We are a start-up that makes small diagnostic cartridges, which partner laboratories fill by hand on their own sites.
We need an enclosed rotary table machine that heat-seals foil onto the filled cartridges, with the first two at work in about four months.

1. We will need 12 machines a year. The price aim is 25,000 dollars each.
2. The cartridge has a flange of 52 x 16 x 4 mm on top and a body of 48 x 12 x 10 mm below it. It weighs a few grams. Every place on the table must carry 0.5 kg, for later fixtures.
3. One operator loads by hand, and 15 sealed cartridges a minute come out.
4. Foil comes in rolls 30 mm wide and 0.04 mm thick, up to 92 mm across, with a 50.5 mm hole. It seals at up to 195 °C. Trimmed foil may stand out 1.5 mm past the flange.
5. The operator changes the roll without tools.
6. Empty places are not sealed. A badly seated cartridge stops the machine.
7. Sealed cartridges leave by themselves into a 250 mm high bin on the floor beside the machine.
8. The operators are laboratory staff. With the machine running they must not be able to touch moving or hot parts, and the table must stand still before a hand gets to it (ISO 13855).
9. The loading place is within 350 mm of the edge where the operator stands.
10. Each site has 220 V single phase, with 2,500 W to spare, and air at 4 to 6 bar through an 8 mm hose.
11. With its doors shut the machine stands on 1.6 x 1.6 m. It weighs at most 300 kg, and two people roll it into place.

## Design

**Four seconds and one pair of hands**

1. *Cycle.* Fifteen a minute is 4.0 s each. Hands may be inside only while the table stands and the press is up, so loading and sealing take turns. The table moves in 1.0 s. Two press strokes of 48 mm at 150 mm/s take 0.64 s. That leaves about 2.4 s for loading and for heat.
2. *Sealing force.* I aim at 1.5 MPa on the 52 x 16 mm flange: 832 mm² x 1.5 = 1.25 kN.

**The table**

3. *Table against hand press.* A hand press with a drawer is cheaper, but the operator would load and empty it beside a 195 °C die. On the table the die is a quarter turn away, 385 x √2 = 544 mm from the loading nest, and unloading needs no hands.
4. *Sixteen nests.* Eight would also serve the stations, but a 45° step in the same second doubles the rim's peak speed from 0.28 to 0.56 m/s, which the brake must then stop.
5. *Diameter 800 mm, nests at 385 mm radius.* The rim is 149 mm from the light curtain. With a 60 ms stop a hand covers 2 m/s x 0.06 s = 120 mm, so the radius could grow only to 429 mm.
6. *Nests.* The cartridge is 14 mm high, so a 15 mm plate hides it, with the flange flush in a 4 mm recess. The window locates the body with 0.25 mm play each way. In 6061 the table weighs about 13 kg; in steel it would be 37 kg.
7. *Drive.* A servo table costs more and needs tuning. A bought cam indexer with a plain 200 W gearmotor locks the table in each dwell. Table and sixteen 0.5 kg loads make about 2.3 kg m². At 5.5 x 0.393 rad / (1 s)² = 2.16 rad/s² they need 5 N m, against 60 N m rated. A torque limiter slips in a jam. A curtain stop in mid-step asks far more: from 0.69 rad/s in 20 ms it is 2.3 x 0.69 / 0.02 = 79 N m, too much for this indexer.

**Seal and cut in one stroke**

8. *Air cylinder, 80 mm bore.* Air is on site and cheaper than a servo press. Two die springs of 98 N/mm, pressed 6.5 mm, give 1.27 kN, and the hold-down's springs take 0.16 kN. At 4 bar an 80 mm bore gives 2.0 kN, which leaves almost 0.6 kN for cutting. A 63 mm bore gives 1.25 kN, less than the die springs alone.
9. *Anvil.* Without it, 2.0 kN at 385 mm would put 770 N m on the indexer. An aluminium block stands 0.5 mm under the table and takes the force into the bed.
10. *Tool.* A sprung plate clamps the foil, the brass die seals it, and a toothed knife of hardened O1 enters the nest by 3 mm. The knife passes 0.6 mm outside the flange. The tool shuts on the table 2 mm before the piston's end, so there is no height to set.
11. *Heat.* Two 150 W cartridges warm the 0.40 kg die in about 0.40 x 380 x 175 / 300 = 89 s, before losses. Glass-mica insulates it, and a cut-out opens at 230 °C.
12. *Head.* Three 15 mm plates make a column 320 mm wide. At 6 bar the 3.0 kN reaction, tipping about the column's rear edge, pulls 3.0 x 150 / 92.5 = 4.9 kN on the two front M8 screws, or 2.4 kN each, even if the other four carry nothing. The head slides 1.5 mm each way to centre the knife in a nest.

**Foil**

13. *Feed.* A 25 W motor turns a 44 mm roller 200°, which draws 77 mm per seal. The knife's rim is 55 mm long, so 22 mm of web absorbs timing error; I save an encoder. Reel brake and take-up clutch ask under 0.5 N m of the 2 N m available.
14. *Roll change.* One hand knob frees the roll, and a star knob opens the nip by 2 mm. A roll holds 4,645 mm² / 0.04 mm = 116 m, about 1,500 seals.

**Checking and unloading**

15. *Two sensors.* One looks up through the nest window one step before the die, for a missing or proud cartridge. The other looks across the table for one standing on end.
16. *Unloader.* An acetal paddle lifts the cartridge 1 mm clear of the table, and a blade draws it 75 mm outward into a chute. The cylinders give 80 N and 69 N at 4 bar; a 0.5 kg load weighs 5 N. A duct and a second chute lead out over the bin. Left open, the outlet's 128 x 114 mm would let an arm up to the unloader. So a 2 mm baffle on the duct leaves 19 mm over the chute's floor: a cartridge on its side, 17.2 mm with its trim, passes, but no hand. A slot of up to 20 mm must lie 120 mm from moving parts (ISO 13857); here it is over 200 mm.

**Guard, frame and supplies**

17. *Frame.* A welded steel frame needs a jig, paint and time. Sawn 40 mm aluminium profile screws together, and its slots hold panes, doors and boxes anywhere. The cabinet doors have no switches, so the belt and the cam flag inside have guards of their own.
18. *Hatch.* A door at the loading place would cost seconds each cycle. A light curtain stops the table and raises the press; mains, heat and air stay on. Two start buttons, 436 mm apart, are held while the table moves. The four guard doors have coded switches.
19. *Cables and hoses.* The die's five leads are clamped to its carrier, and one flexing cable loops from there to the shelf. Control leads run down beside the right rear post. Valves sit on the electrical box, and most lines run tied under the deck.

**Making twelve a year, with no tooling**

- Profiles, tubes and door bars: sawn, then drilled or tapped in jigs.
- Panels, covers and boxes: laser-cut, bent where needed; 5052 for closing panels, covers and guards, 304 for the deck, cabinet doors and control box.
- Bed, table, head and foil plates: routed or milled 6061. Nests, pilot and pin hole are cut in one set-up.
- Rollers, posts and spindles: turned.
- Panes: laser-cut 3 mm acrylic.
- Bought: indexer, motors, cylinders, bearings, hinges, sensors, controls.

**Assembly and service**

1. Join the base; fit feet and castors.
2. Bolt indexer, motor and duct to the bed on the bench; lower it between the bearers, then fit the outlet chute and its baffle.
3. Lay the deck; fit anvil, ejector and table.
4. Build the head on the bench, set it down, centre it on a nest and bolt it from below.
5. Fit sensor and unloader, then the electrical box from the right.
6. Erect the guard; hang the doors; fit control box, panes and panels.
7. Test the stop circuit, then seal trial parts.

The belt is tensioned by sliding the motor plate. The anvil is reset with shims.

**Check against the brief**

The model that follows does not yet have the screen and door locks of point 8, the sensor where point 6 needs it, nor the change to the drive in point 2; it can't be released until all are in.

1. Price: not costed. Cam indexer, air press, timed foil and untooled parts serve it. The four months are not yet planned; the bought indexer needs ordering first.
2. Cartridge: met. 0.5 kg a place: missed, as a curtain stop asks 79 N m of an indexer rated for 60. It needs a stronger indexer and limiter, or slower braking that still stops the table within the 149 mm of point 8.
3. 15 a minute: to be tested. Loading and heating share 2.4 s; once the screen of point 8 keeps hands from the press, they could run side by side, with the curtain stopping only the table.
4. Foil: the roll fits. The trim stands out 0.85 mm at most with the knife centred, so met. Seal quality at 195 °C: to be tested.
5. Roll change without tools: met.
6. Empty places: met by the sensor under the table. Badly seated: missed, as the screen of point 8 can knock a cartridge on end off its nest, which then passes for empty. The sensor across the table must move to the loading place, and keep the table from turning while anything there stands too high for the screen. The set points of both sensors are to be tested.
7. Bin: height met, as the chute ends 300 mm above the floor; the baffle is to be tested for jams.
8. Safety: for the table 120 mm is needed and 149 mm there; the 60 ms is an estimate, so to be tested. Missed at the other stations. The die stays hot about 520 mm behind the curtain, where a stretched arm reaches it, and the press can take 0.3 s to rise. The unloader moves less than 200 mm behind the curtain and can take 0.4 s to finish a stroke; the ejector beside it is also too close. All of these still need a fixed screen round the loading place, close over and under the table, to keep hands from die, press, unloader and ejector. Its gaps are to be worked out to ISO 13857, also where the table's 190 mm openings pass it; the screen will limit the height of later fixtures. From below, the outlet's baffle keeps arms out. The guard doors stop the machine but don't lock, and the unloader is close behind the right rear one too: they need switches that lock until every part stands still.
9. Reach: met, 294 mm from the ledge's edge to the nest.
10. Power: met; heaters, motors and 24 V supply add up to about 620 W before losses, of 2,500 W. Air: 4 bar gives the sealing force; whether the 0.6 kN left over cuts the foil is to be tested.
11. Floor: met, 1,454 x 1,433 mm over handles, chute and air fitting. Mass: met, as the sizes add up to about 229 kg; still to be weighed. It has four castors to roll on; moving it with two people is to be tested.

Trade-offs I accept: foil length is only timed; the right guard doors open just 85°, short of the curtain. Still open: the table is 750 mm high with no knee room, which is low for standing; either the base grows taller, or the buyer agrees to this height, which I have yet to ask.

design.py (build123d, millimetres) builds the pieces and their assembly, and ends with product, the parts list, where each made piece names the folder of its shop programs. Part 1 of 6:

FILE: design.py
"""Rotary foil sealer for diagnostic cartridges: a sixteen-nest dial under one hot die, in a guard of slotted profile."""
import math
from contextlib import contextmanager

from build123d import *


X, Y, Z = Vector(1, 0, 0), Vector(0, 1, 0), Vector(0, 0, 1)
CUT = Mode.SUBTRACT
CLEAR = {3: 3.4, 4: 4.5, 5: 5.5, 6: 6.6, 8: 9, 10: 11}  # ISO 273 clearance holes
COUNTERBORE = {4: (8, 4.5), 5: (10, 5.5), 6: (11, 6.5), 8: (14, 8.5), 10: (17.5, 11)}  # for ISO 4762 heads
LEAD_IN, GROUND = 0.5, 0.01  # chamfer of fitting ends; ground shaft is sold that much under its size
TIGHT, RING_TIGHT = 0.04, 0.01  # interference of a sintered bush, and of a ball bearing in its N7 seat
PIN_SHANK = (8, 10)  # of a diamond locating pin; the piece that it locates covers its shoulder

# Profile: 40 series, slot 8, light, with an M8 core
P = 40
SLOT, LIP, SLOT_ROOM, SLOT_FLOOR, FLOOR_W = 8.2, 2, 20.2, 6.2, 10.4  # inside of the slot
CORE, VOID, VOID_WALL = 6.8, 7, 1.5
KEY_HOLE, END_THREAD = 7, 22  # way for the hex key, and thread in a rail's end
STRIP_W, STRIP_T = 10, 0.8

# Base and deck
WIDTH, DEPTH, DECK = 1350, 1400, 650
SKIN, BED_T = 1, 20
FRAME_TOP, FRAME_Z = DECK - SKIN - BED_T, 104
BASE_H = FRAME_TOP - FRAME_Z
RAIL_L, SIDE_L, MULLION_L = WIDTH - 2 * P, DEPTH - 2 * P, BASE_H - 2 * P
BEARER, BEARER_H = 210, 80  # 40 x 80, each side of the dial's axis; the indexer and its motor go down between them
GUSSET, GUSSET_W, GUSSET_T, GUSSET_SCREW = 38, 28, 5, 20  # at the bearers' ends
FOOT_PLATE_L, FOOT_PLATE_W, FOOT_PLATE_T = 200, 100, 10
FOOT_AT, FOOT_D, CASTOR_AT, CASTOR_PITCH, WHEEL_D = (50, 50), 90, (155, 50), 44, 65
FOOT_SCREWS = [(100, P / 2), (P / 2, 80)]
TUBE_WALL, TUBE_X, TUBE_Y = 1.5, 290, 300  # deck tubes
SKIN_GAP = 2.5  # with its wide holes the skin follows the bed, whatever the welded tubes measure
SLEEVE_D, SLEEVE_WALL, SLEEVE_UP, SLEEVE_DOWN, COLLAR_D, COLLAR_T = 34, 1.5, 42, 18, 46, 3
SLEEVES, SPARE_HOLE = [(243, 236), (112, 438), (68, 680), (116, 915), (1105, 221)], (692, 155)
GROMMET_HOLE, FOIL_WAY, LOOM_WAY, UNLOADER_WAY = 28, (185, 1320), (1141, 1325), (925, 1135)
CURTAIN_WAYS, LEDGE_HOLE, LOOM_HOLE, AIR_HOLE = [(1222, 55), (1222, DEPTH - 55)], 10, 24, 12

# Cabinet doors
GAP, DOOR_T, DOOR_RIM = 2, 1, 18
FRONT_OPENING, SIDE_OPENING = (RAIL_L - P) / 2, (SIDE_L - P) / 2
DOOR_H = MULLION_L - 2 * GAP
HINGE_W, HINGE_H, HINGE_T, KNUCKLE_D, PIN_Z = 56, 48, 6, 13, 7
HINGE_DX, HINGE_DY = 17.5, 12
PIN_IN = P / 2 + HINGE_DX  # from the post's far edge to the pin
HINGE_HOLE = PIN_IN + HINGE_DX - P - GAP  # from a door's edge
DOOR_HINGES = (57, DOOR_H - 57)
LATCH_IN, LATCH_Y, LATCH_W, LATCH_H, LATCH_PEG = 37, 242, 28, 91, 40
TONGUE_L, TONGUE_T = 52, 3
STOP_W, STOP_BACK, STOP_T, STOP_Z = 64, 8, 10, 480  # door stop behind each mullion
DOOR_EARTH_Y, DOOR_EARTH_IN, RAIL_EARTH, LUG_T, LUG_L = DOOR_H - 100, 11, 60, 1, 16  # earth stud in the rim at a door's hinges, and its screw in the rail
FLOOR_T, FLOOR_RIM, FLOOR_NOTCH, CLOSING_T = 0.8, 20, 24, 1  # floor pan and closing panels
INLET_W, INLET_T = 130, 2  # fixed panel for the supplies
CORD_AT, AIR_AT, ISOLATOR_AT = (110, 175), (130, 462), (110, 270)  # y and z on the right side

# Guard
GUARD_W, GUARD_H = 1200, 1200
ROOF = DECK + GUARD_H
GUARD_L = GUARD_W - 2 * P
GUARD_MULLION_L = GUARD_H - 2 * P
TRANSOM_Z = 1435
STUB_L = ROOF - P - TRANSOM_Z - P / 2
HOLD_DOWN = (80, 430, 770, 1120)
PANE_T, PANE_GAP = 3, 1.5
PANE_W = (GUARD_L - P) / 2
CLIP, CLIP_H, CLIP_SCREW, CLIP_CORNER = 18, 20, 10, 12
BAR_W, BAR_T, BAR_WALL, BAR_WEB, BAR_GROOVE, GLUE = 28, 10, 1.5, 8.5, 10, 0.1  # inside of the bar
KEY_W, KEY_L, KEY_IN, KEY_PORTS = BAR_T - 2 * BAR_WALL - 2 * GLUE, 45, (BAR_WALL + BAR_WEB) / 2, (18, 35)  # corner keys
LEAF_W = (SIDE_L - 3 * GAP) / 2
LEFT_H, RIGHT_H = GUARD_MULLION_L - 2 * GAP, TRANSOM_Z - P / 2 - DECK - P - 2 * GAP
HATCH_W, HATCH_H = 560, 348
HATCH_X = (SIDE_L - HATCH_W) / 2 - GAP
LEFT_DOOR = [(0, 0), (LEAF_W, 0), (LEAF_W, LEFT_H), (0, LEFT_H)]
RIGHT_DOOR = [(0, 0), (HATCH_X, 0), (HATCH_X, HATCH_H), (LEAF_W, HATCH_H), (LEAF_W, RIGHT_H), (0, RIGHT_H)]
LEFT_HINGES, RIGHT_HINGES = (138, LEFT_H - 138), (96, RIGHT_H - 96)
HANDLE_PITCH, HANDLE_H, LEFT_HANDLE, RIGHT_HANDLE = 92, 42, 535, 432
STRIKER_IN, CATCH_T = 57, 8
VALANCE_DOWN, VALANCE_LAP = 28, 26  # clear strip from the hatch's lintel down to the curtain's top beam
LEFT_SWING, RIGHT_SWING = 183, 85
STAY_PIVOT, STAY_SLIDER, STAY_W, STAY_T, STAY_PIN, STAY_PITCH = 150, 190, 16, 3, 8, 20  # stay of a right door, from its hinge pin; under the transom

# Dial
DIAL_X, DIAL_Y, DIAL_TOP = WIDTH / 2, 685, 750
DIAL_D, DIAL_T = 800, 15
OPENINGS, OPENING_D, OPENING_R = 6, 190, 250
NESTS, NEST_R, NEST_L, NEST_W, NEST_DEEP, NEST_LEDGE = 16, 385, 56, 20, 4, 4
BODY_PLAY, RELIEF_D, RELIEF_IN, NEST_LEAD, NEST_LEAD_ANGLE = 0.5, 5, 1.25, 1.2, 30  # of a nest's window
NEST_WINDOW = (NEST_W - 2 * NEST_LEDGE + BODY_PLAY, NEST_L - 2 * NEST_LEDGE + BODY_PLAY)
STEP = 360 / NESTS
CAP_D, CAP_TOP_D, CAP_T = 142, 116, 8
HUB_D, HUB_SPIGOT, HUB_WAY, PILOT_DEEP = 110, 50, 140, 8
BOLT_R, PILOT_D, FLANGE_D, FLANGE_UP = 37.5, 30, 100, 40  # output flange of the size 80 indexer
BRUSH_W, BRUSH_L, BRUSH_SCREWS = 14, 52, (30, 45)  # earthing brush behind that flange
HUB_H = DIAL_TOP - DIAL_T - FRAME_TOP - FLANGE_UP

# Indexer and its motor, from the output axis at the underside of the bed
CASE_W, CASE_FRONT, CASE_REAR, CASE_H, CASE_WALL = 180, -140, 90, 160, 12
CAM_Y, CAM_Z, CAM_END, FLAG_END, SHAFT_D = -80, -80, 140, 120, 20
FOOT_OUT, FOOT_T = 28, 14  # its mounting flange, screwed on from inside the cabinet
CASE_BOLTS = [(x, y) for x in (-72, 72) for y in (CASE_FRONT - FOOT_OUT / 2, CASE_REAR + FOOT_OUT / 2)]
CASE_DOWELS = [(-40, CASE_FRONT - FOOT_OUT / 2), (40, CASE_REAR + FOOT_OUT / 2)]
CASE_DOWEL_DEEP = 10
PLATE_BOLTS, FLAG_BOLTS = [(-8, -60), (-8, -143), (-120, -143)], [(-125, -143), (-35, -143)]
BELT_CENTRES, BELT_DROP = 175, 8  # HTD 530-5M on two pulleys of 36 teeth
PULLEY_HUB, LIMITER_HUB = 40, 60
MOTOR_Y = CAM_Y - BELT_CENTRES * math.cos(math.radians(BELT_DROP))
MOTOR_Z = CAM_Z - BELT_CENTRES * math.sin(math.radians(BELT_DROP))
MOTOR_FRAME, MOTOR_BOLT_R, MOTOR_PILOT, MOTOR_PLATE_T, TENSION = 104, 60, 44, 10, 8
MOTOR_PLATE_Y, MOTOR_PLATE_Z, WASHER_T = (-315, 14), (-165, -44), 1.6
PULLEY_X, BELT_T = 109, 2
BELT_GUARD_X, BELT_GUARD_T, BELT_GUARD_SCREWS, BELT_GUARD_END_Z = 147, 1, (-255, -60), -105
FLAG_R, FLAG_T, BRACKET_T, BRACKET_W = 45, 3, 2, 110
FLAG_GUARD_D, FLAG_GUARD_UP, FLAG_GUARD_SCREWS = 49, 54, (-38, 38)

# Bed plate
BED_ARMS = (532, 790, 1220)  # across both bearers
BED_PADS = [  # x and y, from and to
    ((582, 768), (512, 810)),  # indexer
    ((645, 705), (810, 1025)),  # spine
    ((508, 842), (1025, 1240)),  # head
    ((320, 508), (1000, 1050)),  # sensor
    ((842, 900), (935, 1092)), ((900, 1110), (935, 1015)), ((900, 997), (1015, 1092)),  # ejector, unloader and duct
]
BED_SCREWS = [(DIAL_X + s * BEARER, y) for s in (-1, 1) for y in (*BED_ARMS, 1025)]
BED_WINDOW, BED_EARTH = (260, 72, 1181), (790, 1060)
HEAD_SET = 1.5  # the head slides so far each way on its dowels, and is bolted where the knife is central in a nest
DOWEL_HOLE, DOWEL_SLOT_W, DOWEL_SLOT_DEEP = 6.02, 6.04, 11  # slip fits on ISO 2338 dowels, 6 m6
CASE_SLOT_TRAVEL = 1.5  # room each way for the indexer's front dowel, along the line to its rear one

# Head: x from the dial's axis, heights from the deck
SEAL_Y, HEAD_Y = DIAL_Y + NEST_R, 1120
COLUMN_W, COLUMN_D, COLUMN_H, COLUMN_T = 320, 100, 535, 15
SIDE_X = (COLUMN_W - COLUMN_T) / 2
COLUMN_SCREWS = (50, 165, 280, 388)
FOOT_BOLT_X, FOOT_BOLT_Y, COLUMN_DOWEL_X, COLUMN_WAY = 60, (25, 70), 25, 42
COVER_T, COVER_SCREWS = 1, (40, 270, 500)
WINDOW_W, WINDOW_Z0, WINDOW_Z1 = 104, 315, 482
SPARE_HOLES, LEAD_HOLE, LEAD_HOLE_D = [(-108, 172), (108, 172)], (68, 345), 14
SHELF_W, SHELF_D, SHELF_T, SHELF_TOP = 260, 210, 20, 245
SHELF_SCREWS, SHELF_DOWELS = (-105, -70, 70, 105), (-88, 88)
RIB_T, RIB_L, RIB_H, RIB_TOE, RIB_TIP = 15, 145, 165, 22, 10
RIB_X = (SHELF_W - RIB_T) / 2
RIB_BACK_SCREWS, RIB_FOOT_SCREWS = (45, 115), (40, 110)
GUIDE_W, GUIDE_D, GUIDE_H, GUIDE_BORE = 100, 96, 85, 40
SIGHT_X, SIGHT_W, SIGHT_L, SIGHT_Z, SIGHT_DEEP = -12, 18, 54, 55, 40
SADDLE_T, ROD_X, ROD_D, ROD_L = 12, 35, 12, 120  # guide rods
BUSH_D, BUSH_L, BUSH_SUNK = 21, 57, 15  # LM12LUU; the rods run right through them over the whole stroke
BORE, CYLINDER_W, CYLINDER_CAP, CYLINDER_BARREL, TIE_PITCH, STROKE = 80, 94, 29, 83, 70, 50  # the mounting face of an SC80 cylinder
BOSS_D, BOSS_L = 47, 21  # its centring boss
PRESS_DOWN, SPARE_STROKE = 35, 2  # the tool shuts on the dial before the piston reaches its cap, so it has no height to set
PRESS_UP = STROKE - SPARE_STROKE - PRESS_DOWN
BRIDGE_L, BRIDGE_W, BRIDGE_H, BRIDGE_Y, BRIDGE_SCREW_X, BRIDGE_LIFT, NOTCH_W = 120, 20, 25, 945, 47, 10, 66
PLUG_D, PLUG_L, SHELF_WAY = 22, 40, (62, -84)
ANVIL_W, ANVIL_D, ANVIL_GAP, ANVIL_SCREW_X, SHIM_T = 100, 50, 0.5, 30, 1
ANVIL_H = DIAL_TOP - DIAL_T - ANVIL_GAP - SHIM_T - DECK

# Sealing tool, for a cartridge with a flange of 52 x 16 x 4 and a body of 48 x 12 x 10
DIE_DIP, KNIFE_DIP, HOLD_LEAD = 3.5, 3, 1  # under the dial's top when the tool is shut; the hold-down meets the foil first
DIE_L, DIE_W, NOSE_H, HOT_L, HOT_W, HOT_H, DIE_SCREW_X = 52, 16, 16, 68, 36, 17, 21
INSULATOR_T, CARRIER_L, CARRIER_T, FLOAT = 6, 104, 17, 6
SPRING_Y, SPRING_D, SPRING_BORE, SPRING_L, SPRING_SUNK = 20, 20, 10, 22, 5  # ISO 10243, free length 25: the pair seals with 1.2 to 1.3 kN
HEATER_D, HEATER_L, HEATER_Y, HEATER_Z, PROBE_Z, DIE_EARTH_Z, CUT_OUT_L = 8, 60, 10, 8, 4, 13, 12
LEAD_D, LEAD_CLIP_Y, LEAD_CLIP_Z, LEAD_CLIP_DROP = 6, -12, 12, 9
TOOL_L, TOOL_W, RAM_T, ROD_SUNK = 100, 72, 15, 4
KNIFE_T, KNIFE_WALL, KNIFE_PLAY, KNIFE_CORNER, KNIFE_ROOT, KNIFE_BEVEL = 6, 0.8, 0.6, 2.5, 0.5, 30
TEETH, GULLET_OFF, GULLET_DEEP, GULLET_ANGLE = 44, 0.3, 3.3, 60
KNIFE_POSTS, POST_D, POST_COLLAR, POST_SPIGOTS = [(x, y) for x in (-42, 42) for y in (-23, 23)], 8, 15, (3, 4)
TOOL_BUSH_D, TOOL_BUSH_L, TOOL_PLAY = 12, 15, 0.06
HOLD_L, HOLD_W, HOLD_T, HOLD_PINS = 72, 68, 4, [(-22, 27), (22, -27)]
HOLD_SPRING_D, HOLD_WIRE, HOLD_COLLAR_T = 12, 1.6, 2  # the pair clamps the foil with 120 to 160 N
HOLD_TRAVEL, KNIFE_RIM = DIE_DIP + HOLD_LEAD, HOLD_T + KNIFE_DIP
DIE_Z, KNIFE_Z = DIAL_TOP - DIE_DIP + PRESS_DOWN, DIAL_TOP + HOLD_T + PRESS_DOWN
CARRIER_Z = DIE_Z + NOSE_H + HOT_H + INSULATOR_T
RAM_Z = CARRIER_Z + CARRIER_T + FLOAT
SPRING_Z, POST_Z = RAM_Z + SPRING_SUNK - SPRING_L, KNIFE_Z + KNIFE_T
POST_L = RAM_Z - POST_Z
HOLD_SPRING_L = POST_L - HOLD_COLLAR_T

# Foil plate: from its lower left corner
FOIL_X, FOIL_Z, FOIL_L, FOIL_H, PLATE_T = 205, 850, 327, 230, 10
FOIL_SCREW_X, FOIL_SCREWS = DIAL_X - SIDE_X - FOIL_X, (13, 115, 217)
GEARHEAD, GEARHEAD_BOLT_R, GEARHEAD_AT, MOTOR_SHAFT_AT = 80, 47, (50, 115), (50, 100)  # 80 mm frame, 25 W
TAKE_UP_AT, FEED_AT = (202, 199), (265, 25)
FEED_D, PINCH_D, NIP = 44, 36, 0.4
THROW, JOURNAL_D, JOURNAL_L = 1.4, 5, (9, 24)  # the pinch axle is an eccentric, which the star knob turns
NIP_PIN_D, NIP_PIN_L, NIP_PIN_ANGLE, NIP_SCREW_D, NIP_SCREW_L = 3, 24, 35, 6, 45  # its cross pins stop on two screws, past centre
PIVOT_AT = (FEED_AT[0] - (FEED_D + PINCH_D) / 2 + NIP - THROW, FEED_AT[1])
IDLER_AT, IDLER_D, IDLER_SLANT, IDLER_TRAVEL, IDLER_SET = (114, 174), 20, -60, 32, 7
HOUSING_D, HOUSING_BOLT_R, HOUSING_SPIGOT, HOUSING_OUT = 62, 25, 32, 15
DRUM_D, DRUM_L, DRUM_MOUTH, DRUM_TURN = 44, 50, 4.5, -35
DRUM_SLIT, DRUM_SLIT_DEEP = 1.5, 44  # past the whole width of the web
FEED_X, FEED_L, FEED_H, FEED_ROOM, FEED_BLOCK_T, FEED_SCREW_DY = 172, 116, 58, 66, 15, 21
FEED_FIXINGS = [(198, 12), (198, 42)]
PINCH_L = 45
SPACER_L = (FEED_ROOM - PINCH_L) / 2 - 0.1
NIP_SCREWS = (0.1 + SPACER_L / 2, FEED_ROOM - 0.1 - SPACER_L / 2)
FOIL_COVER_D, FOIL_COVER_T = 65, 1
FOIL_COVER_TOP, FOIL_COVER_SIDE = (102, 272), (23, 191)
ROLLER_D, ROLLER_L, STUD_COLLAR, ROLLER_X, ROLLER_Z = 24, 60, 15, 141, 142
ROLLER_BORE, FEED_SHAFT_D = 13.5, 12
STUD_L, STUD_RELIEF = PLATE_T - 0.5, 2  # a stud's threaded end stops short of the head plate behind the reel arm
WEB_W, WEB_T, WEB_BREAK, FEED_TURN = 30, 0.2, 56, 200

# Reel arm: from the reel's axis
REEL_X, REEL_Z, ARM_L, ARM_W = 1000, 1083, 192, 78
ARM_ROLLER, ARM_SCREWS, REEL_SCREWS = (-174, 2), [(-181, 27), (-181, -27)], [(-55, 24), (-55, -24)]
ROLL_D, REEL_D, REEL_CORE, REEL_SCREW_R, DISC_T = 92, 82, 50, 19, 4
REEL_OUT, REEL_L, KNOB_D, KNOB_L = 15, 40, 24, 40
REEL_PILOT, KNOB_THREAD, CORE_PLAY, REEL_NECK, REEL_BLOCK_T = 7, 24, 0.5, 7, 24
BRAKE_D, BRAKE_T, BRAKE_SPRING_D, BRAKE_WIRE, BRAKE_SPRING_L = 32, 3, 15, 1.8, 15  # brake behind the arm
SPINDLE_THREADS, SPINDLE_FLAT = (20, 22), 4

# Sensor, unloader and ejector: radii from the dial's axis
SENSOR_ANGLE, SENSOR_R, SENSOR_Z, SENSOR_W, SENSOR_H, SENSOR_T, SENSOR_SCREW = 135, 480, 135, 28, 152, 8, 8
GAUGE_ANGLE, GAUGE_UP, GAUGE_L = 90 + STEP, 4, 55  # looks up through a nest's window one step before the die, for a missing or a proud cartridge
UNLOAD_ANGLE, UNLOAD_Z, UNLOAD_STROKE, EJECT_STROKE = 45, 836, 75, 25
BEAM_R, BEAM_L, BEAM_D, BEAM_H = 460, 160, 45, 38
PILLAR_R, PILLAR_V, PILLAR_D, PILLAR_L = 485, 62, 20, 235
SLIDE_V, SLIDE_D, SLIDE_L, SLIDE_BUSH_D, NOSE_THREAD = 33, 8, 135, 12, 15
PUSHER_R, PUSHER_L, PUSHER_H = 362, 94, 26
BLADE_NECK, BLADE_W, BLADE_NECK_H, BLADE_SCREW_V = 28, 55, 32, 9
TOE_L, TOE_H = 3.5, 3  # reaches under the cartridge's flange and pushes its body, so that it does not tip
BLADE_H = UNLOAD_Z - PUSHER_H / 2 - DIAL_TOP - 3
CHUTE_R, CHUTE_Z, CHUTE_L, CHUTE_W, CHUTE_H, CHUTE_SLOPE = 405, 732, 130, 90, 30, 25  # it ends over the duct
CHUTE_BLOCK_Z, CHUTE_BLOCK_L, CHUTE_BLOCK_H, CHUTE_SCREW_U = 712, 42, 22, 15
DUCT_AT, DUCT_W, DUCT_WALL, DUCT_Z, DUCT_H, DUCT_SCREWS = (1065, 1075), 120, 2, 560, 100, (-32, 32)  # through the deck
OUTLET_L, OUTLET_H, OUTLET_T, OUTLET_SLOPE = 460, 70, 1, 35  # out of the right side, over a bin on the floor
OUTLET_W, OUTLET_X, OUTLET_Z = DUCT_W + 2 * OUTLET_T, DUCT_AT[0] - DUCT_W / 2 - 10, DUCT_Z + 4
OUTLET_SCREWS = [(DUCT_AT[0] + x, DUCT_Z + 12) for x in (-35, 15)]
BAFFLE_GAP, BAFFLE_T, BAFFLE_LAP, BAFFLE_SCREWS = 19, 2, 30, (-35, 35)  # its gap over the outlet's floor passes a cartridge, but no hand
ROUND_NOSE, ROUND_SHOULDER, ROUND_THREAD, LOCK_NUT = 18, 22, 16, 3  # ISO 6432, 16 bore
ROUND_CAP, ROUND_PORT, PORT_SLOT, PORT_SLOT_DEEP = 12, 6, 16, 12  # its end caps, the ports in them, and the beam's slot for the front one
EJECTOR_W, EJECTOR_T, EJECTOR_WAY, EJECTOR_PROUD = 40, 10, 12, 1
EJECTOR_L = DIAL_TOP + EJECTOR_PROUD - EJECT_STROKE - FRAME_TOP - ROUND_SHOULDER - LOCK_NUT

# Controls
BOX_W, BOX_D, BOX_RETURN, BOX_SCREW_IN = SIDE_OPENING - 2, 79, 16, 40
BOX_FIXINGS, BOX_WAY = (-200, 200), LOOM_WAY
LOOM_D, LOOM_TIES = 19, [1370 - 103 * k for k in range(6)]
SCREEN_AT, SCREEN_CUT, CONTROLLER_AT, CONTROLLER_CUT = (-60, 10), (192, 138), (130, 55), 45
STOP_AT, PANEL_BUTTONS, BUTTON_HOLE = (230, -70), [(110, -40), (160, -40), (230, 55)], 22.3
TOWER_D, TOWER_BASE, TOWER_TIER = 48, 66, 59
TOWER_WAY = (1136, 1295)
CURTAIN_Z, CURTAIN_L, CURTAIN_X, CURTAIN_Y, CURTAIN_OFF, CURTAIN_CLAMPS = 690, 335, 32, 30, 8, (728, 932)
BUTTON_X, BUTTON_DY, BUTTON_BOX, BUTTON_BASE_H, BUTTON_LID_H, BUTTON_SCREW = 1276, 218, 72, 28, 32, 24
AIR_X, AIR_Y, AIR_Z, AIR_T, AIR_SCREWS = 1382, 50, 462, 3, (425, 455)
SWITCH_Y, SWITCH_L, SWITCH_D, SWITCH_T, SWITCH_RETURN = P + INLET_W + GAP, 506, 180, 1.5, 18  # electrical box, open to the right side
SWITCH_FIXINGS, LID_SCREWS = (230, 620), (200, 425, 650)
SWITCH_X = WIDTH - CLOSING_T - SWITCH_D
DIN_Y, DIN_L, DIN_ROWS, DIN_SCREW = 190, 470, (470, 280), 12  # EN 60715 rail 35 x 7.5
ENTRY_AT, ENTRY_L, ENTRY_SLOT, ENTRY_T = (402, 360), 380, 11, 8  # cable entry in the box's back
MAINS_WAY = (1300, ISOLATOR_AT[1])  # x and z in its front wall
VALVES_AT, VALVES_SCREW, EARTH_AT, FRAME_EARTH_Y = (1245, AIR_AT[1] - 20), 62, (630, 225), 80  # valves on the outside of that wall


# Features

def seat(point, out=Z, along=None):
    """A place at point whose z points out and whose x lies along."""
    return Plane(origin=Vector(point), x_dir=along, z_dir=out).location


def block(xs, ys, zs, mode=Mode.ADD):
    with Locations((xs[0], ys[0], zs[0])):
        Box(xs[1] - xs[0], ys[1] - ys[0], zs[1] - zs[0], align=Align.MIN, mode=mode)


def boss(d, length, out, *points, mode=Mode.ADD):
    with Locations(*[seat(p, out) for p in points]):
        Cylinder(d / 2, length, align=(Align.CENTER, Align.CENTER, Align.MIN), mode=mode)


def hexagon(across, length, out, point, mode=Mode.ADD):
    with BuildSketch(Plane(seat(point, out))) as sketch:
        RegularPolygon(across / 2, 6, major_radius=False)
    extrude(sketch.sketch, length, mode=mode)


def slab(length, width, radius, zs, at=(0, 0), mode=Mode.ADD):
    """A rectangle with round corners, from one height to another."""
    with BuildSketch(Plane.XY.offset(zs[0])) as sketch:
        with Locations(at):
            RectangleRounded(length, width, radius)
    extrude(sketch.sketch, zs[1] - zs[0], mode=mode)


def turned(*outline, mode=Mode.ADD):
    """A half section of (diameter, z) points, revolved about z."""
    with BuildSketch(Plane.XZ) as sketch:
        Polygon(*[(d / 2, z) for d, z in outline], align=None)
    revolve(sketch.sketch, Axis.Z, mode=mode)


def holes(d, depth, out, *points):
    """Holes that enter at points, on a face that looks along out."""
    boss(d, depth, -out, *points, mode=CUT)


def counterbored(size, depth, out, *points):
    holes(CLEAR[size], depth, out, *points)
    holes(*COUNTERBORE[size], out, *points)


def countersunk(size, depth, out, *points):
    head = 1.12 * size  # radius of an ISO 10642 head
    holes(CLEAR[size], depth, out, *points)
    with Locations(*[seat(p, -out) for p in points]):
        Cone(head, 0, head, align=(Align.CENTER, Align.CENTER, Align.MIN), mode=CUT)


def seats(d, depth, out, *points):
    """Fitting bores, with a lead-in."""
    holes(d, depth, out, *points)
    with Locations(*[seat(p, -out) for p in points]):
        Cone(d / 2 + LEAD_IN, d / 2 - LEAD_IN, 2 * LEAD_IN, align=(Align.CENTER, Align.CENTER, Align.MIN), mode=CUT)


def lifted(z, points):
    return [(x, y, z) for x, y in points]


def polar(radius, angle, centre=(0, 0)):
    return centre[0] + radius * math.cos(math.radians(angle)), centre[1] + radius * math.sin(math.radians(angle))


def circle_of(radius, count, start=0, centre=(0, 0)):
    return [polar(radius, start + k * 360 / count, centre) for k in range(count)]


def station(angle, radius, side=0):
    """The point of the deck at a radius from the dial's axis, and to the left of that ray."""
    return polar(side, angle + 90, polar(radius, angle, (DIAL_X, DIAL_Y)))


def flange(start, end, out, up, height, t):
    """A square bend of inner radius t that begins on the sheet's outer face between start and end, and its leg."""
    run = Vector(end) - Vector(start)
    with BuildSketch(Plane(origin=Vector(start), x_dir=out, z_dir=out.cross(up))) as sketch:
        with Locations((0, 2 * t)):
            Circle(2 * t)
            Circle(t, mode=CUT)
        Rectangle(2 * t, 2 * t, align=Align.MIN, mode=Mode.INTERSECT)
        with Locations((t, 2 * t)):
            Rectangle(t, height - 2 * t, align=Align.MIN)
    extrude(sketch.sketch, run.length, run.normalized())


def tray(xs, ys, t, left=0, right=0, front=0, back=0):
    """A sheet on z = 0 of these outside sizes, with flanges of the given heights bent up."""
    x0, x1 = xs[0] + 2 * t * bool(left), xs[1] - 2 * t * bool(right)
    y0, y1 = ys[0] + 2 * t * bool(front), ys[1] - 2 * t * bool(back)
    block((x0, x1), (y0, y1), (0, t))
    for height, start, end, out in ((left, (x0, y0), (x0, y1), -X), (right, (x1, y0), (x1, y1), X), (front, (x0, y0), (x1, y0), -Y), (back, (x0, y1), (x1, y1), Y)):
        if height:
            flange(start, end, out, Z, height, t)


def about(size):
    return -size / 2, size / 2


def tangent(a, b):
    """The common tangent from wheel a to wheel b, each (x, y, radius); a negative radius is wrapped clockwise."""
    span = Vector(b[0] - a[0], b[1] - a[1])
    normal = span.normalized().rotate(Axis.Z, -math.degrees(math.acos((a[2] - b[2]) / span.length)))
    return Vector(a[:2]) + normal * a[2], Vector(b[:2]) + normal * b[2]


def belt_face(wheels):
    """The face inside a belt that runs anticlockwise round the wheels."""
    runs = [tangent(a, b) for a, b in zip(wheels, wheels[1:] + wheels[:1])]
    with BuildSketch() as sketch:
        with BuildLine():
            for (start, end), (onward, _) in zip(runs, runs[1:] + runs[:1]):
                Line(start, end)
                TangentArc(end, onward, tangent=end - start)
        make_face()
    return sketch.sketch


# Frame

def slot_section():
    """A slot that opens toward +x, from the core."""
    half, flank = P / 2, SLOT_FLOOR + (SLOT_ROOM - FLOOR_W) / 2
    side = [(half, SLOT / 2), (half - LIP, SLOT / 2), (half - LIP, SLOT_ROOM / 2), (flank, SLOT_ROOM / 2), (SLOT_FLOOR, FLOOR_W / 2)]
    return [*side, *[(u, -v) for u, v in reversed(side)]]


def profile_section():
    with BuildSketch() as sketch:
        RectangleRounded(P, P, 1.5)
        Circle(CORE / 2, mode=CUT)
        with PolarLocations(0, 4):
            Polygon(*slot_section(), align=None, mode=CUT)
        with GridLocations(P - 2 * VOID_WALL - VOID, P - 2 * VOID_WALL - VOID, 2, 2):
            Rectangle(VOID, VOID, mode=CUT)
    return sketch.sketch


def bearer_section():
    """About its upper core; the lower one lies toward -x."""
    room = [(8.6, 18.5), (8.6, 10.5), (14.5, 4.6)]
    room += [(u, -v) for u, v in reversed(room)]
    with BuildSketch() as sketch:
        with Locations((-P / 2, 0)):
            RectangleRounded(BEARER_H, P, 1.5)
            Polygon(*room[::-1], *[(-u, v) for u, v in room], align=None, mode=CUT)
            with GridLocations(BEARER_H - 2 * VOID_WALL - VOID, P - 2 * VOID_WALL - VOID, 2, 2):
                Rectangle(VOID, VOID, mode=CUT)
        for x, turn in ((0, 0), (-P, 180)):
            with Locations((x, 0)):
                Circle(CORE / 2, mode=CUT)
                with PolarLocations(0, 3, turn - 90, 270):
                    Polygon(*slot_section(), align=None, mode=CUT)
    return sketch.sketch


def profile(length, threads=(END_THREAD, END_THREAD), along_x=(), along_y=()):
    """A length of profile on z, with M8 in its ends and key holes across it."""
    extrude(profile_section(), length)
    for depth, out, z in zip(threads, (-Z, Z), (0, length)):
        if depth:
            holes(8, depth, out, (0, 0, z))
    for out, heights in ((X, along_x), (Y, along_y)):
        if heights:
            holes(KEY_HOLE, P, out, *[out * P / 2 + Z * z for z in heights])


def make_base_post():
    with BuildPart() as part:
        profile(BASE_H, (14, 0), (P / 2, BASE_H - P / 2), (P / 2, BASE_H - P / 2))
    return part.part


def make_base_rail():
    with BuildPart() as part:
        profile(RAIL_L, along_x=[RAIL_L / 2], along_y=[RAIL_L / 2 - BEARER, RAIL_L / 2 + BEARER])
    return part.part


def make_side_rail():
    with BuildPart() as part:
        profile(SIDE_L, along_x=[SIDE_L / 2])
    return part.part


def make_bearer():
    with BuildPart() as part:
        extrude(bearer_section(), SIDE_L)
        holes(8, END_THREAD, -Z, (0, 0, 0))
        holes(8, END_THREAD, Z, (0, 0, SIDE_L))
    return part.part


def make_base_mullion():
    with BuildPart() as part:
        profile(MULLION_L)
    return part.part


def make_guard_post():
    with BuildPart() as part:
        profile(GUARD_H, (0, 14), (P / 2, GUARD_H - P / 2), (P / 2, TRANSOM_Z - DECK, GUARD_H - P / 2))
    return part.part


def make_guard_sill():
    with BuildPart() as part:
        profile(GUARD_L, along_x=[GUARD_L / 2])
        spots = [(P / 2, 0, x - P) for x in HOLD_DOWN]
        holes(CLEAR[6], P, X, *spots)
        holes(COUNTERBORE[6][0], 2 * LIP, X, *spots)
    return part.part


def make_guard_header():
    with BuildPart() as part:
        profile(GUARD_L, along_x=[GUARD_L / 2], along_y=[GUARD_L / 2])
    return part.part


def make_guard_mullion():
    with BuildPart() as part:
        profile(GUARD_MULLION_L)
    return part.part


def make_guard_stub():
    with BuildPart() as part:
        profile(STUB_L)
    return part.part


def make_slot_strip(length):
    """Soft cover strip for slot 8: x across, y out of the profile's face."""
    leg = SLOT / 2
    side = [(STRIP_W / 2, STRIP_T), (STRIP_W / 2, 0), (leg, 0), (leg, -LIP), (leg + 0.5, -LIP), (leg, -LIP - 1.2), (leg - 1, -LIP - 1.2), (leg - 1, -0.2)]
    with BuildPart() as part:
        with BuildSketch():
            Polygon(*side, *[(-x, y) for x, y in reversed(side)], align=None)
        extrude(amount=length)
    return part.part


def make_foot_plate():
    with BuildPart() as part:
        slab(FOOT_PLATE_L, FOOT_PLATE_W, 2, (0, FOOT_PLATE_T), (FOOT_PLATE_L / 2, FOOT_PLATE_W / 2))
        holes(CLEAR[8], FOOT_PLATE_T, -Z, (P / 2, P / 2))
        holes(CLEAR[6], FOOT_PLATE_T, -Z, *FOOT_SCREWS)
        holes(16, FOOT_PLATE_T, -Z, FOOT_AT)
        holes(6, FOOT_PLATE_T, -Z, *castor_bolts(CASTOR_AT))
    return part.part


def castor_bolts(centre=(0, 0)):
    return [(centre[0] + x, centre[1] + y) for x in about(CASTOR_PITCH) for y in about(CASTOR_PITCH)]


# Deck

def deck_tube(length):
    with BuildSketch(Plane.YZ) as sketch:
        RectangleRounded(P, BED_T, TUBE_WALL + 0.5)
        RectangleRounded(P - 2 * TUBE_WALL, BED_T - 2 * TUBE_WALL, 0.5, mode=CUT)
    extrude(sketch.sketch, length)


def make_deck_edge_tube():
    with BuildPart() as part:
        deck_tube(WIDTH)
        holes(CLEAR[8], BED_T, Z, *[(x, 0, BED_T / 2) for x in HOLD_DOWN])
    return part.part


def make_deck_long_tube():
    with BuildPart() as part:
        deck_tube(SIDE_L)
    return part.part


def make_deck_cross_tube():
    with BuildPart() as part:
        deck_tube(GUARD_W - P - TUBE_X - P / 2)
    return part.part


COLUMN_BOLTS = [(DIAL_X + s * FOOT_BOLT_X, HEAD_Y + COLUMN_T / 2) for s in (-1, 1)] + [(DIAL_X + s * SIDE_X, HEAD_Y + COLUMN_T + y) for s in (-1, 1) for y in FOOT_BOLT_Y]
COLUMN_DOWELS = [(DIAL_X + s * COLUMN_DOWEL_X, HEAD_Y + COLUMN_T / 2) for s in (-1, 1)]
CASE_SLOT_AT, CASE_HOLE_AT = [Vector(DIAL_X + x, DIAL_Y + y) for x, y in CASE_DOWELS]  # the hole locates the indexer, and the slot clocks it
CASE_SLOT_ANGLE = X.get_angle(CASE_HOLE_AT - CASE_SLOT_AT)
COLUMN_WAY_AT = (DIAL_X, HEAD_Y + 60)
ANVIL_BOLTS = [(DIAL_X + s * ANVIL_SCREW_X, SEAL_Y) for s in (-1, 1)]
PILLARS = [station(UNLOAD_ANGLE, PILLAR_R, s * PILLAR_V) for s in (-1, 1)]
EJECTOR_AT = station(UNLOAD_ANGLE, NEST_R)
SENSOR_BOLTS = [station(SENSOR_ANGLE, SENSOR_R - SENSOR_T / 2, s * SENSOR_SCREW) for s in (-1, 1)]
GAUGE_AT = station(GAUGE_ANGLE, NEST_R)
DUCT_BOLTS = [(DUCT_AT[0] + x, DUCT_AT[1] - DUCT_W / 2, BED_T / 2) for x in DUCT_SCREWS]
BRUSH_BOLTS = [(DIAL_X, DIAL_Y + FLANGE_D / 2 + y) for y in BRUSH_SCREWS]
BUTTONS = [(BUTTON_X, DEPTH / 2 + s * BUTTON_DY) for s in (-1, 1)]
SEAM = GUARD_W - P / 2  # between skin and ledge, under the guard's sill; the laser's table is too narrow for one sheet


def make_bed_plate():
    with BuildPart() as part:
        with BuildSketch() as outline:
            with Locations(*[(DIAL_X, y) for y in BED_ARMS]):
                Rectangle(2 * BEARER + P, P)
            for (x0, x1), (y0, y1) in BED_PADS:
                with Locations((x0, y0)):
                    Rectangle(x1 - x0, y1 - y0, align=Align.MIN)
            fillet(outline.vertices(), 8)
            with Locations((DIAL_X, BED_WINDOW[2])):
                RectangleRounded(*BED_WINDOW[:2], 20, mode=CUT)
        extrude(amount=BED_T)
        with BuildSketch(Plane.XY.offset(BED_T)):
            with Locations(*COLUMN_DOWELS):
                SlotCenterToCenter(2 * HEAD_SET, DOWEL_SLOT_W)
        extrude(amount=-DOWEL_SLOT_DEEP, mode=CUT)
        with BuildSketch():
            with Locations(CASE_SLOT_AT):
                SlotCenterToCenter(2 * CASE_SLOT_TRAVEL, DOWEL_SLOT_W, rotation=CASE_SLOT_ANGLE)
        extrude(amount=DOWEL_SLOT_DEEP, mode=CUT)
        holes(HUB_WAY, BED_T, -Z, (DIAL_X, DIAL_Y))
        holes(8 + 2 * HEAD_SET, BED_T, -Z, *COLUMN_BOLTS)
        holes(CLEAR[8], BED_T, -Z, *ANVIL_BOLTS, *PILLARS)
        holes(CLEAR[4], BED_T, -Z, *SENSOR_BOLTS)
        holes(DOWEL_HOLE, BED_T, -Z, CASE_HOLE_AT)
        holes(10, BED_T, -Z, *[(DIAL_X + x, DIAL_Y + y) for x, y in CASE_BOLTS])
        holes(5, BED_T, -Z, BED_EARTH, *BRUSH_BOLTS)
        holes(5, 12, Y, *DUCT_BOLTS)
        holes(12, BED_T, -Z, GAUGE_AT)
        holes(16, BED_T, -Z, EJECTOR_AT)
        countersunk(6, BED_T, Z, *lifted(BED_T, BED_SCREWS))
    return part.part


def face_down(points):
    """Deck points as they lie on a skin that is bent face down."""
    return [(x, -y) for x, y in points]


def make_deck_skin():
    rim, lip = SKIN + SKIN_GAP, SKIN + BED_T
    with BuildPart() as part:
        tray((-rim, SEAM), (-DEPTH - rim, rim), SKIN, left=lip, front=lip, back=lip)
        for d, points in (
            (CLEAR[6], SENSOR_BOLTS + BRUSH_BOLTS),
            (CLEAR[10], ANVIL_BOLTS + PILLARS + COLUMN_DOWELS),
            (13, [(x, y) for x in HOLD_DOWN for y in (P / 2, DEPTH - P / 2)] + COLUMN_BOLTS),
            (15, [GAUGE_AT]),
            (SLEEVE_D + 0.4, SLEEVES + [SPARE_HOLE]),
            (GROMMET_HOLE, [FOIL_WAY, LOOM_WAY, UNLOADER_WAY]),
            (COLUMN_WAY, [COLUMN_WAY_AT]),
            (EJECTOR_WAY, [EJECTOR_AT]),
            (HUB_D + 4, [(DIAL_X, DIAL_Y)]),
        ):
            holes(d, SKIN, -Z, *face_down(points))
        slab(DUCT_W + 4, DUCT_W + 4, 4, (0, SKIN), *face_down([DUCT_AT]), CUT)
    return part.part


def make_ledge():
    rim, lip = SKIN + SKIN_GAP, SKIN + BED_T
    with BuildPart() as part:
        tray((SEAM, WIDTH + rim), (-DEPTH - rim, rim), SKIN, right=lip, front=lip, back=lip)
        holes(LEDGE_HOLE, SKIN, -Z, *face_down(BUTTONS + CURTAIN_WAYS))
        holes(CLEAR[4], SKIN, -Z, *face_down([(x, y + s * BUTTON_SCREW) for x, y in BUTTONS for s in (-1, 1)]))
    return part.part


def make_sleeve():
    with BuildPart() as part:
        with BuildSketch():
            Circle(SLEEVE_D / 2)
            Circle(SLEEVE_D / 2 - SLEEVE_WALL, mode=CUT)
        extrude(amount=SLEEVE_UP + SLEEVE_DOWN)
    return part.part


def make_sleeve_collar():
    """The silicone seal round a sleeve, cut from sheet."""
    with BuildPart() as part:
        with BuildSketch():
            Circle(COLLAR_D / 2)
            Circle(SLEEVE_D / 2 + 0.05, mode=CUT)
        extrude(amount=COLLAR_T)
    return part.part


# Doors and panels

def hinge_holes(heights):
    return [(HINGE_HOLE, y + dy) for y in heights for dy in (-HINGE_DY, HINGE_DY)]


def cabinet_door(opening, hand):
    """Face down, x from the hinge edge; hand -1 is its mirror image."""
    width = opening - 2 * GAP
    tray(sorted((0, hand * width)), (0, DOOR_H), DOOR_T, DOOR_RIM, DOOR_RIM, DOOR_RIM, DOOR_RIM)
    holes(CLEAR[5], DOOR_T, -Z, *[(hand * x, y) for x, y in hinge_holes(DOOR_HINGES)])
    holes(5, DOOR_T, -X * hand, (0, DOOR_EARTH_Y, DOOR_EARTH_IN))
    holes(22.4, DOOR_T, -Z, (hand * (width - LATCH_IN), LATCH_Y))
    holes(16.4, DOOR_T, -Z, (hand * (width - LATCH_IN), LATCH_Y - LATCH_PEG))


def make_front_left_door():
    with BuildPart() as part:
        cabinet_door(FRONT_OPENING, -1)
    return part.part


def make_front_right_door():
    with BuildPart() as part:
        cabinet_door(FRONT_OPENING, 1)
    return part.part


def make_side_rear_door():
    with BuildPart() as part:
        cabinet_door(SIDE_OPENING, -1)
    return part.part


def make_side_front_door():
    with BuildPart() as part:
        cabinet_door(SIDE_OPENING, 1)
    return part.part


def make_door_stop():
    """It straddles a mullion from behind, and the rims of both doors shut against it; y toward the doors."""
    with BuildPart() as part:
        slab(STOP_W, STOP_BACK + P - DOOR_RIM, 2, (0, STOP_T), (0, (P - DOOR_RIM - STOP_BACK) / 2))
        block(about(P + 0.6), (0, P), (0, STOP_T), CUT)
        holes(CLEAR[5], STOP_BACK, -Y, (0, -STOP_BACK, STOP_T / 2))
    return part.part


def clip_spots(width, height, across, up):
    """The screws of a panel in its opening: across clips on the lower and the upper rail, and up on each side between them."""
    xs = [CLIP_CORNER + k * (width - 2 * CLIP_CORNER) / (across - 1) for k in range(across)]
    ys = [CLIP_SCREW + (k + 1) * (height - 2 * CLIP_SCREW) / (up + 1) for k in range(up)]
    return [(x, y) for x in xs for y in (CLIP_SCREW, height - CLIP_SCREW)] + [(x, y) for y in ys for x in (CLIP_SCREW, width - CLIP_SCREW)]


WALL_PANE, ROOF_PANE, UPPER_PANE = (PANE_W, GUARD_MULLION_L, 3, 2), (SIDE_L, PANE_W, 5, 1), (SIDE_OPENING, STUB_L, 3, 0)
REAR_PANEL, SIDE_PANEL, INLET_PANEL = (FRONT_OPENING, MULLION_L, 2, 0), (SIDE_OPENING, MULLION_L, 2, 0), (INLET_W, MULLION_L, 2, 0)
FLOOR_SPOTS = [(CLIP_SCREW, 140), (CLIP_SCREW, SIDE_L / 2 - 40), (RAIL_L / 2, CLIP_SCREW), (RAIL_L - CLIP_SCREW, 140), (RAIL_L - CLIP_SCREW, SIDE_L / 2 - 40)]


def panel(opening, t):
    width, height = opening[:2]
    slab(width - 2 * PANE_GAP, height - 2 * PANE_GAP, 2, (0, t), (width / 2, height / 2))
    holes(CLEAR[5], t, -Z, *clip_spots(*opening))


def make_wall_pane():
    with BuildPart() as part:
        panel(WALL_PANE, PANE_T)
    return part.part


def make_left_roof_pane():
    with BuildPart() as part:
        panel(ROOF_PANE, PANE_T)
    return part.part


def make_right_roof_pane():
    with BuildPart() as part:
        panel(ROOF_PANE, PANE_T)
        holes(LEDGE_HOLE, PANE_T, -Z, (TOWER_WAY[1] - P, GUARD_W - P - TOWER_WAY[0]))
    return part.part


def make_upper_pane():
    with BuildPart() as part:
        panel(UPPER_PANE, PANE_T)
    return part.part


def make_rear_panel():
    with BuildPart() as part:
        panel(REAR_PANEL, CLOSING_T)
    return part.part


def make_side_panel():
    """Its opening passes over the outlet's end."""
    slope = math.radians(OUTLET_SLOPE)
    low = OUTLET_Z - OUTLET_L * math.sin(slope) - 3
    high = OUTLET_Z - (WIDTH - P / 2 + CLIP / 2 - OUTLET_X) * math.tan(slope) + OUTLET_H / math.cos(slope) + 3
    with BuildPart() as part:
        panel(SIDE_PANEL, CLOSING_T)
        slab(OUTLET_W + 6, high - low, 3, (0, CLOSING_T), (DUCT_AT[1] - DEPTH / 2 - P / 2, (low + high) / 2 - FRAME_Z - P), CUT)
    return part.part

def make_inlet_panel():
    with BuildPart() as part:
        panel(INLET_PANEL, INLET_T)
        for d, (y, z) in ((20.4, CORD_AT), (AIR_HOLE, AIR_AT), (BUTTON_HOLE, ISOLATOR_AT)):
            holes(d, INLET_T, -Z, (y - P, z - FRAME_Z - P))
    return part.part


def make_floor_pan():
    with BuildPart() as part:
        tray((PANE_GAP, RAIL_L - PANE_GAP), (PANE_GAP, SIDE_L / 2 - 0.5), FLOOR_T, back=FLOOR_RIM)
        for x in (0, RAIL_L):
            slab(2 * FLOOR_NOTCH, 2 * FLOOR_NOTCH, 4, (0, FLOOR_T), (x, 0), CUT)
        holes(CLEAR[5], FLOOR_T, -Z, *FLOOR_SPOTS)
    return part.part


def bar_section():
    """The edge bar of a guard door: x inward from the door's edge, y through it. Its screws pass between two webs."""
    with BuildSketch(Plane.YZ) as sketch:
        Rectangle(BAR_W, BAR_T, align=(Align.MIN, Align.CENTER))
        with Locations((BAR_WALL, 0)):
            Rectangle(BAR_W - BAR_GROOVE - 2 * BAR_WALL, BAR_T - 2 * BAR_WALL, align=(Align.MIN, Align.CENTER), mode=CUT)
        with Locations((BAR_WEB, 0)):
            Rectangle(BAR_WALL, BAR_T, align=(Align.MIN, Align.CENTER))
        with Locations((BAR_W, 0)):
            Rectangle(BAR_GROOVE, PANE_T + 2 * GLUE, align=(Align.MAX, Align.CENTER), mode=CUT)
    return sketch.sketch


def door_bar(length, mitres, spots=()):
    """A bar along x; a mitre of 1 makes an outside corner and -1 an inside one."""
    extrude(bar_section(), length + BAR_W, both=True)
    with BuildSketch() as outline:
        Polygon((0, 0), (length, 0), (length - mitres[1] * BAR_W, BAR_W), (mitres[0] * BAR_W, BAR_W), align=None)
    extrude(outline.sketch, BAR_T, both=True, mode=Mode.INTERSECT)
    if spots:
        holes(CLEAR[5], BAR_T, Z, *[(x, HINGE_HOLE, BAR_T / 2) for x in spots])


def make_left_hinge_stile():
    with BuildPart() as part:
        door_bar(LEFT_H, (1, 1), [y for _, y in hinge_holes(LEFT_HINGES)])
    return part.part


def make_left_meeting_stile():
    with BuildPart() as part:
        door_bar(LEFT_H, (1, 1), [LEFT_HANDLE + y for y in about(HANDLE_PITCH)])
    return part.part


def make_door_rail():
    with BuildPart() as part:
        door_bar(LEAF_W, (1, 1), [LEAF_W - STRIKER_IN])
    return part.part


STAY_U = PIN_IN - P - GAP + STAY_PIVOT  # from the door's hinge edge


def make_right_top_rail():
    with BuildPart() as part:
        door_bar(LEAF_W, (1, 1), [LEAF_W - STRIKER_IN, *[STAY_U + u for u in about(STAY_PITCH)]])
    return part.part


def make_right_hinge_stile():
    with BuildPart() as part:
        door_bar(RIGHT_H, (1, 1), [y for _, y in hinge_holes(RIGHT_HINGES)])
    return part.part


def make_right_meeting_stile():
    with BuildPart() as part:
        door_bar(RIGHT_H - HATCH_H, (1, 1), [RIGHT_HANDLE - HATCH_H + y for y in about(HANDLE_PITCH)])
    return part.part


def make_right_bottom_rail():
    with BuildPart() as part:
        door_bar(HATCH_X, (1, 1), [HATCH_X - STRIKER_IN])
    return part.part


def make_hatch_jamb():
    with BuildPart() as part:
        door_bar(HATCH_H, (1, -1))
        holes(3, BAR_WALL, -Y, *[(x, 0, 0) for x in KEY_PORTS])  # for the glue of its corner key
    return part.part


def make_hatch_lintel():
    with BuildPart() as part:
        door_bar(LEAF_W - HATCH_X, (-1, 1))
    return part.part


def door_pane(outline):
    with BuildSketch() as sketch:
        Polygon(*outline, align=None)
        offset(amount=BAR_GROOVE - BAR_W - 0.5, kind=Kind.INTERSECTION)
    extrude(sketch.sketch, PANE_T)


def make_left_door_pane():
    with BuildPart() as part:
        door_pane(LEFT_DOOR)
    return part.part


def make_right_door_pane():
    with BuildPart() as part:
        door_pane(RIGHT_DOOR)
    return part.part


def make_hatch_valance():
    with BuildPart() as part:
        slab(LEAF_W - HATCH_X, VALANCE_DOWN + VALANCE_LAP, 3, (0, PANE_T))
    return part.part


# Dial and its drive

DIAL_BOLTS, DIAL_PIN = circle_of(BOLT_R, 6), polar(BOLT_R, 90)  # each joint has a pilot to centre it and one diamond pin to clock it
NEST_CORNERS = [(x, y) for x in about(NEST_WINDOW[0] - 2 * RELIEF_IN) for y in about(NEST_WINDOW[1] - 2 * RELIEF_IN)]


def nest_room():
    """The seat for the cartridge's flange, and the window for its body, with a lead-in and relieved corners."""
    ledge, flare = DIAL_T - NEST_DEEP, NEST_LEAD * math.tan(math.radians(NEST_LEAD_ANGLE))
    with BuildPart() as room:
        slab(NEST_W, NEST_L, 3.5, (ledge, DIAL_T))
        slab(*NEST_WINDOW, 1, (0, ledge))
        with BuildSketch(Plane.XY.offset(ledge)):
            RectangleRounded(NEST_WINDOW[0] + 2 * flare, NEST_WINDOW[1] + 2 * flare, 1 + flare)
        extrude(amount=-NEST_LEAD, taper=NEST_LEAD_ANGLE)
        boss(RELIEF_D, ledge, Z, *NEST_CORNERS)
    return room.part


def make_dial():
    nest = nest_room()
    with BuildPart() as part:
        boss(DIAL_D, DIAL_T, Z, (0, 0))
        holes(OPENING_D, DIAL_T, -Z, *circle_of(OPENING_R, OPENINGS, -STEP))
        chamfer(part.edges().group_by(Axis.Z)[-1], 1)
        with PolarLocations(NEST_R, NESTS):
            add(nest, mode=CUT)
        holes(HUB_SPIGOT, DIAL_T, -Z, (0, 0))
        holes(6, DIAL_T, -Z, DIAL_PIN)
        counterbored(8, DIAL_T, Z, *lifted(DIAL_T, DIAL_BOLTS))
    return part.part


def make_dial_hub():
    top, spigot, c = HUB_H + DIAL_T - 1, HUB_SPIGOT - 0.03, 1
    with BuildPart() as part:
        turned((0, PILOT_DEEP), (PILOT_D, PILOT_DEEP), (PILOT_D, c), (PILOT_D + 2 * c, 0), (HUB_D - 2 * c, 0), (HUB_D, c), (HUB_D, HUB_H - c), (HUB_D - 2 * c, HUB_H), (spigot, HUB_H), (spigot, top - c), (spigot - 2 * c, top), (0, top))
        holes(CLEAR[8], HUB_H, -Z, *DIAL_BOLTS)
        holes(6, 12, -Z, DIAL_PIN)
        holes(*PIN_SHANK, Z, (*DIAL_PIN, HUB_H))
        holes(6, 15, Z, (0, 0, top))
    return part.part


def make_dial_cap():
    with BuildPart() as part:
        turned((0, 0), (CAP_D, 0), (CAP_D, 2), (CAP_TOP_D, CAP_T), (0, CAP_T))
        countersunk(6, CAP_T, Z, (0, 0, CAP_T))
    return part.part


MOTOR_BOLTS = circle_of(MOTOR_BOLT_R, 4, 45, (MOTOR_Y, MOTOR_Z))
GUARD_SCREWS = [(-Y, [(y, MOTOR_PLATE_Z[0]) for y in BELT_GUARD_SCREWS]), (-X, [(MOTOR_PLATE_Y[0], BELT_GUARD_END_Z)]), (X, [(MOTOR_PLATE_Y[1], BELT_GUARD_END_Z)])]


def make_motor_plate():
    """Slotted, so that the motor slides to tension the belt. x and y are the indexer's y and z."""
    (front, rear), (low, high) = MOTOR_PLATE_Y, MOTOR_PLATE_Z
    with BuildPart() as part:
        with BuildSketch() as outline:
            Polygon((front, low), (rear, low), (rear, high), (front, high), align=None)
            with Locations((CAM_Y, -64)):
                RectangleRounded(90 + TENSION + 2, 130, 40, mode=CUT)
            fillet(outline.vertices().filter_by(lambda v: v.Y in MOTOR_PLATE_Z), 4)
            with Locations(*PLATE_BOLTS):
                SlotCenterToCenter(TENSION, CLEAR[8], mode=CUT)
        extrude(amount=MOTOR_PLATE_T)
        holes(MOTOR_PILOT + 0.5, MOTOR_PLATE_T, -Z, (MOTOR_Y, MOTOR_Z))
        holes(CLEAR[8], MOTOR_PLATE_T, -Z, *MOTOR_BOLTS)
        for out, spots in GUARD_SCREWS:
            holes(4, 10, out, *lifted(MOTOR_PLATE_T / 2, spots))
    return part.part


def make_belt_guard():
    """It closes round the motor plate's edges. x runs toward the front of the machine."""
    t, (front, rear), (low, high) = BELT_GUARD_T, MOTOR_PLATE_Y, MOTOR_PLATE_Z
    depth = BELT_GUARD_X - CASE_W / 2
    with BuildPart() as part:
        tray((-rear - t, t - front), (low - t, high + t), t, *[depth - 0.5] * 4)
        block((-CAM_Y - 34, -CAM_Y + 34), (high, high + t), (depth - MOTOR_PLATE_T, depth), CUT)  # clears the cam's bearing cover
        for out, spots in GUARD_SCREWS:
            holes(CLEAR[4], t, Vector(out.X, -out.Y), *[(-y, z, depth - MOTOR_PLATE_T / 2) for y, z in spots])
    return part.part


def make_dwell_flag():
    """Its 60 degree lobe faces the switch in the middle of the cam's 90 degrees of dwell."""
    with BuildPart() as part:
        with BuildSketch():
            Circle(FLAG_R)
            Polygon((0, 0), polar(2 * FLAG_R, -30), polar(2 * FLAG_R, 30), align=None, mode=Mode.INTERSECT)
            Circle(FLAG_R - 17)
            Circle(CLEAR[8] / 2, mode=CUT)
        extrude(amount=FLAG_T)
    return part.part


DWELL_REACH = FLAG_END - CASE_W / 2 + FLAG_T / 2


def make_dwell_bracket():
    foot_y = FLAG_BOLTS[0][1] + CASE_H + 3
    with BuildPart() as part:
        tray(about(BRACKET_W), (0, foot_y + 10), BRACKET_T, front=DWELL_REACH + 14)
        holes(CLEAR[8], BRACKET_T, -Z, *[(y - CAM_Y, foot_y) for y, _ in FLAG_BOLTS])
        holes(12.4, BRACKET_T, -Y, (0, 0, DWELL_REACH))
        holes(5.4, BRACKET_T, -Y, *[(x, 0, DWELL_REACH) for x in FLAG_GUARD_SCREWS])
    return part.part


def make_flag_guard():
    """It shuts the flag in against the indexer. y is up from the bracket's underside, where a notch clears the switch."""
    t, depth = BELT_GUARD_T, FLAG_GUARD_D - 0.5
    reach = FLAG_GUARD_D - DWELL_REACH
    with BuildPart() as part:
        tray(about(BRACKET_W + 1 + 2 * t), (-t, CASE_H + 3 + CAM_Z + FLAG_GUARD_UP), t, *[depth] * 4)
        block(about(24), (-t, 0), (reach - 12, depth), CUT)
        holes(CLEAR[4], t, -Y, *[(x, -t, reach) for x in FLAG_GUARD_SCREWS])
    return part.part


# Head

ROLLER_SPOTS = [(s * ROLLER_X, ROLLER_Z) for s in (-1, 1)]
ARM_BOLTS = [(REEL_X + x - DIAL_X, REEL_Z + y - DECK) for x, y in ARM_SCREWS]
FOIL_BOLTS = [(-SIDE_X, FOIL_Z + y - DECK) for y in FOIL_SCREWS]
TIE_BOLTS = [(x, y) for x in about(TIE_PITCH) for y in about(TIE_PITCH)]
ROD_SPOTS, SPRING_SPOTS, DIE_SCREWS = [(-ROD_X, 0), (ROD_X, 0)], [(0, -SPRING_Y), (0, SPRING_Y)], [(-DIE_SCREW_X, 0), (DIE_SCREW_X, 0)]
SHELF_BACK = HEAD_Y - SEAL_Y


def make_head_plate():
    t = COLUMN_T
    with BuildPart() as part:
        block(about(COLUMN_W), (0, COLUMN_H), (0, t))
        slab(WINDOW_W, WINDOW_Z1 - WINDOW_Z0, 7, (0, t), (0, (WINDOW_Z0 + WINDOW_Z1) / 2), CUT)
        counterbored(6, t, Z, *[(s * SIDE_X, y, t) for s in (-1, 1) for y in COLUMN_SCREWS])
        holes(CLEAR[8], t, -Z, *[(x, SHELF_TOP - SHELF_T / 2) for x in SHELF_SCREWS])
        holes(CLEAR[6], t, -Z, *[(s * RIB_X, SHELF_TOP + y) for s in (-1, 1) for y in RIB_BACK_SCREWS], (128, COLUMN_H - 8))
        holes(6, t, -Z, *FOIL_BOLTS, *ARM_BOLTS)
        holes(8, t, -Z, *ROLLER_SPOTS)
        holes(12, t, -Z, *SPARE_HOLES)
        holes(LEAD_HOLE_D, t, -Z, LEAD_HOLE)
        holes(6, t, -Z, *[(x, SHELF_TOP - SHELF_T / 2) for x in SHELF_DOWELS])
        holes(4, 10, Y, (0, COLUMN_H, t / 2))
        holes(8, 22, -Y, *[(s * FOOT_BOLT_X, 0, t / 2) for s in (-1, 1)])
        holes(6, 14, -Y, *[(s * COLUMN_DOWEL_X, 0, t / 2) for s in (-1, 1)])
    return part.part
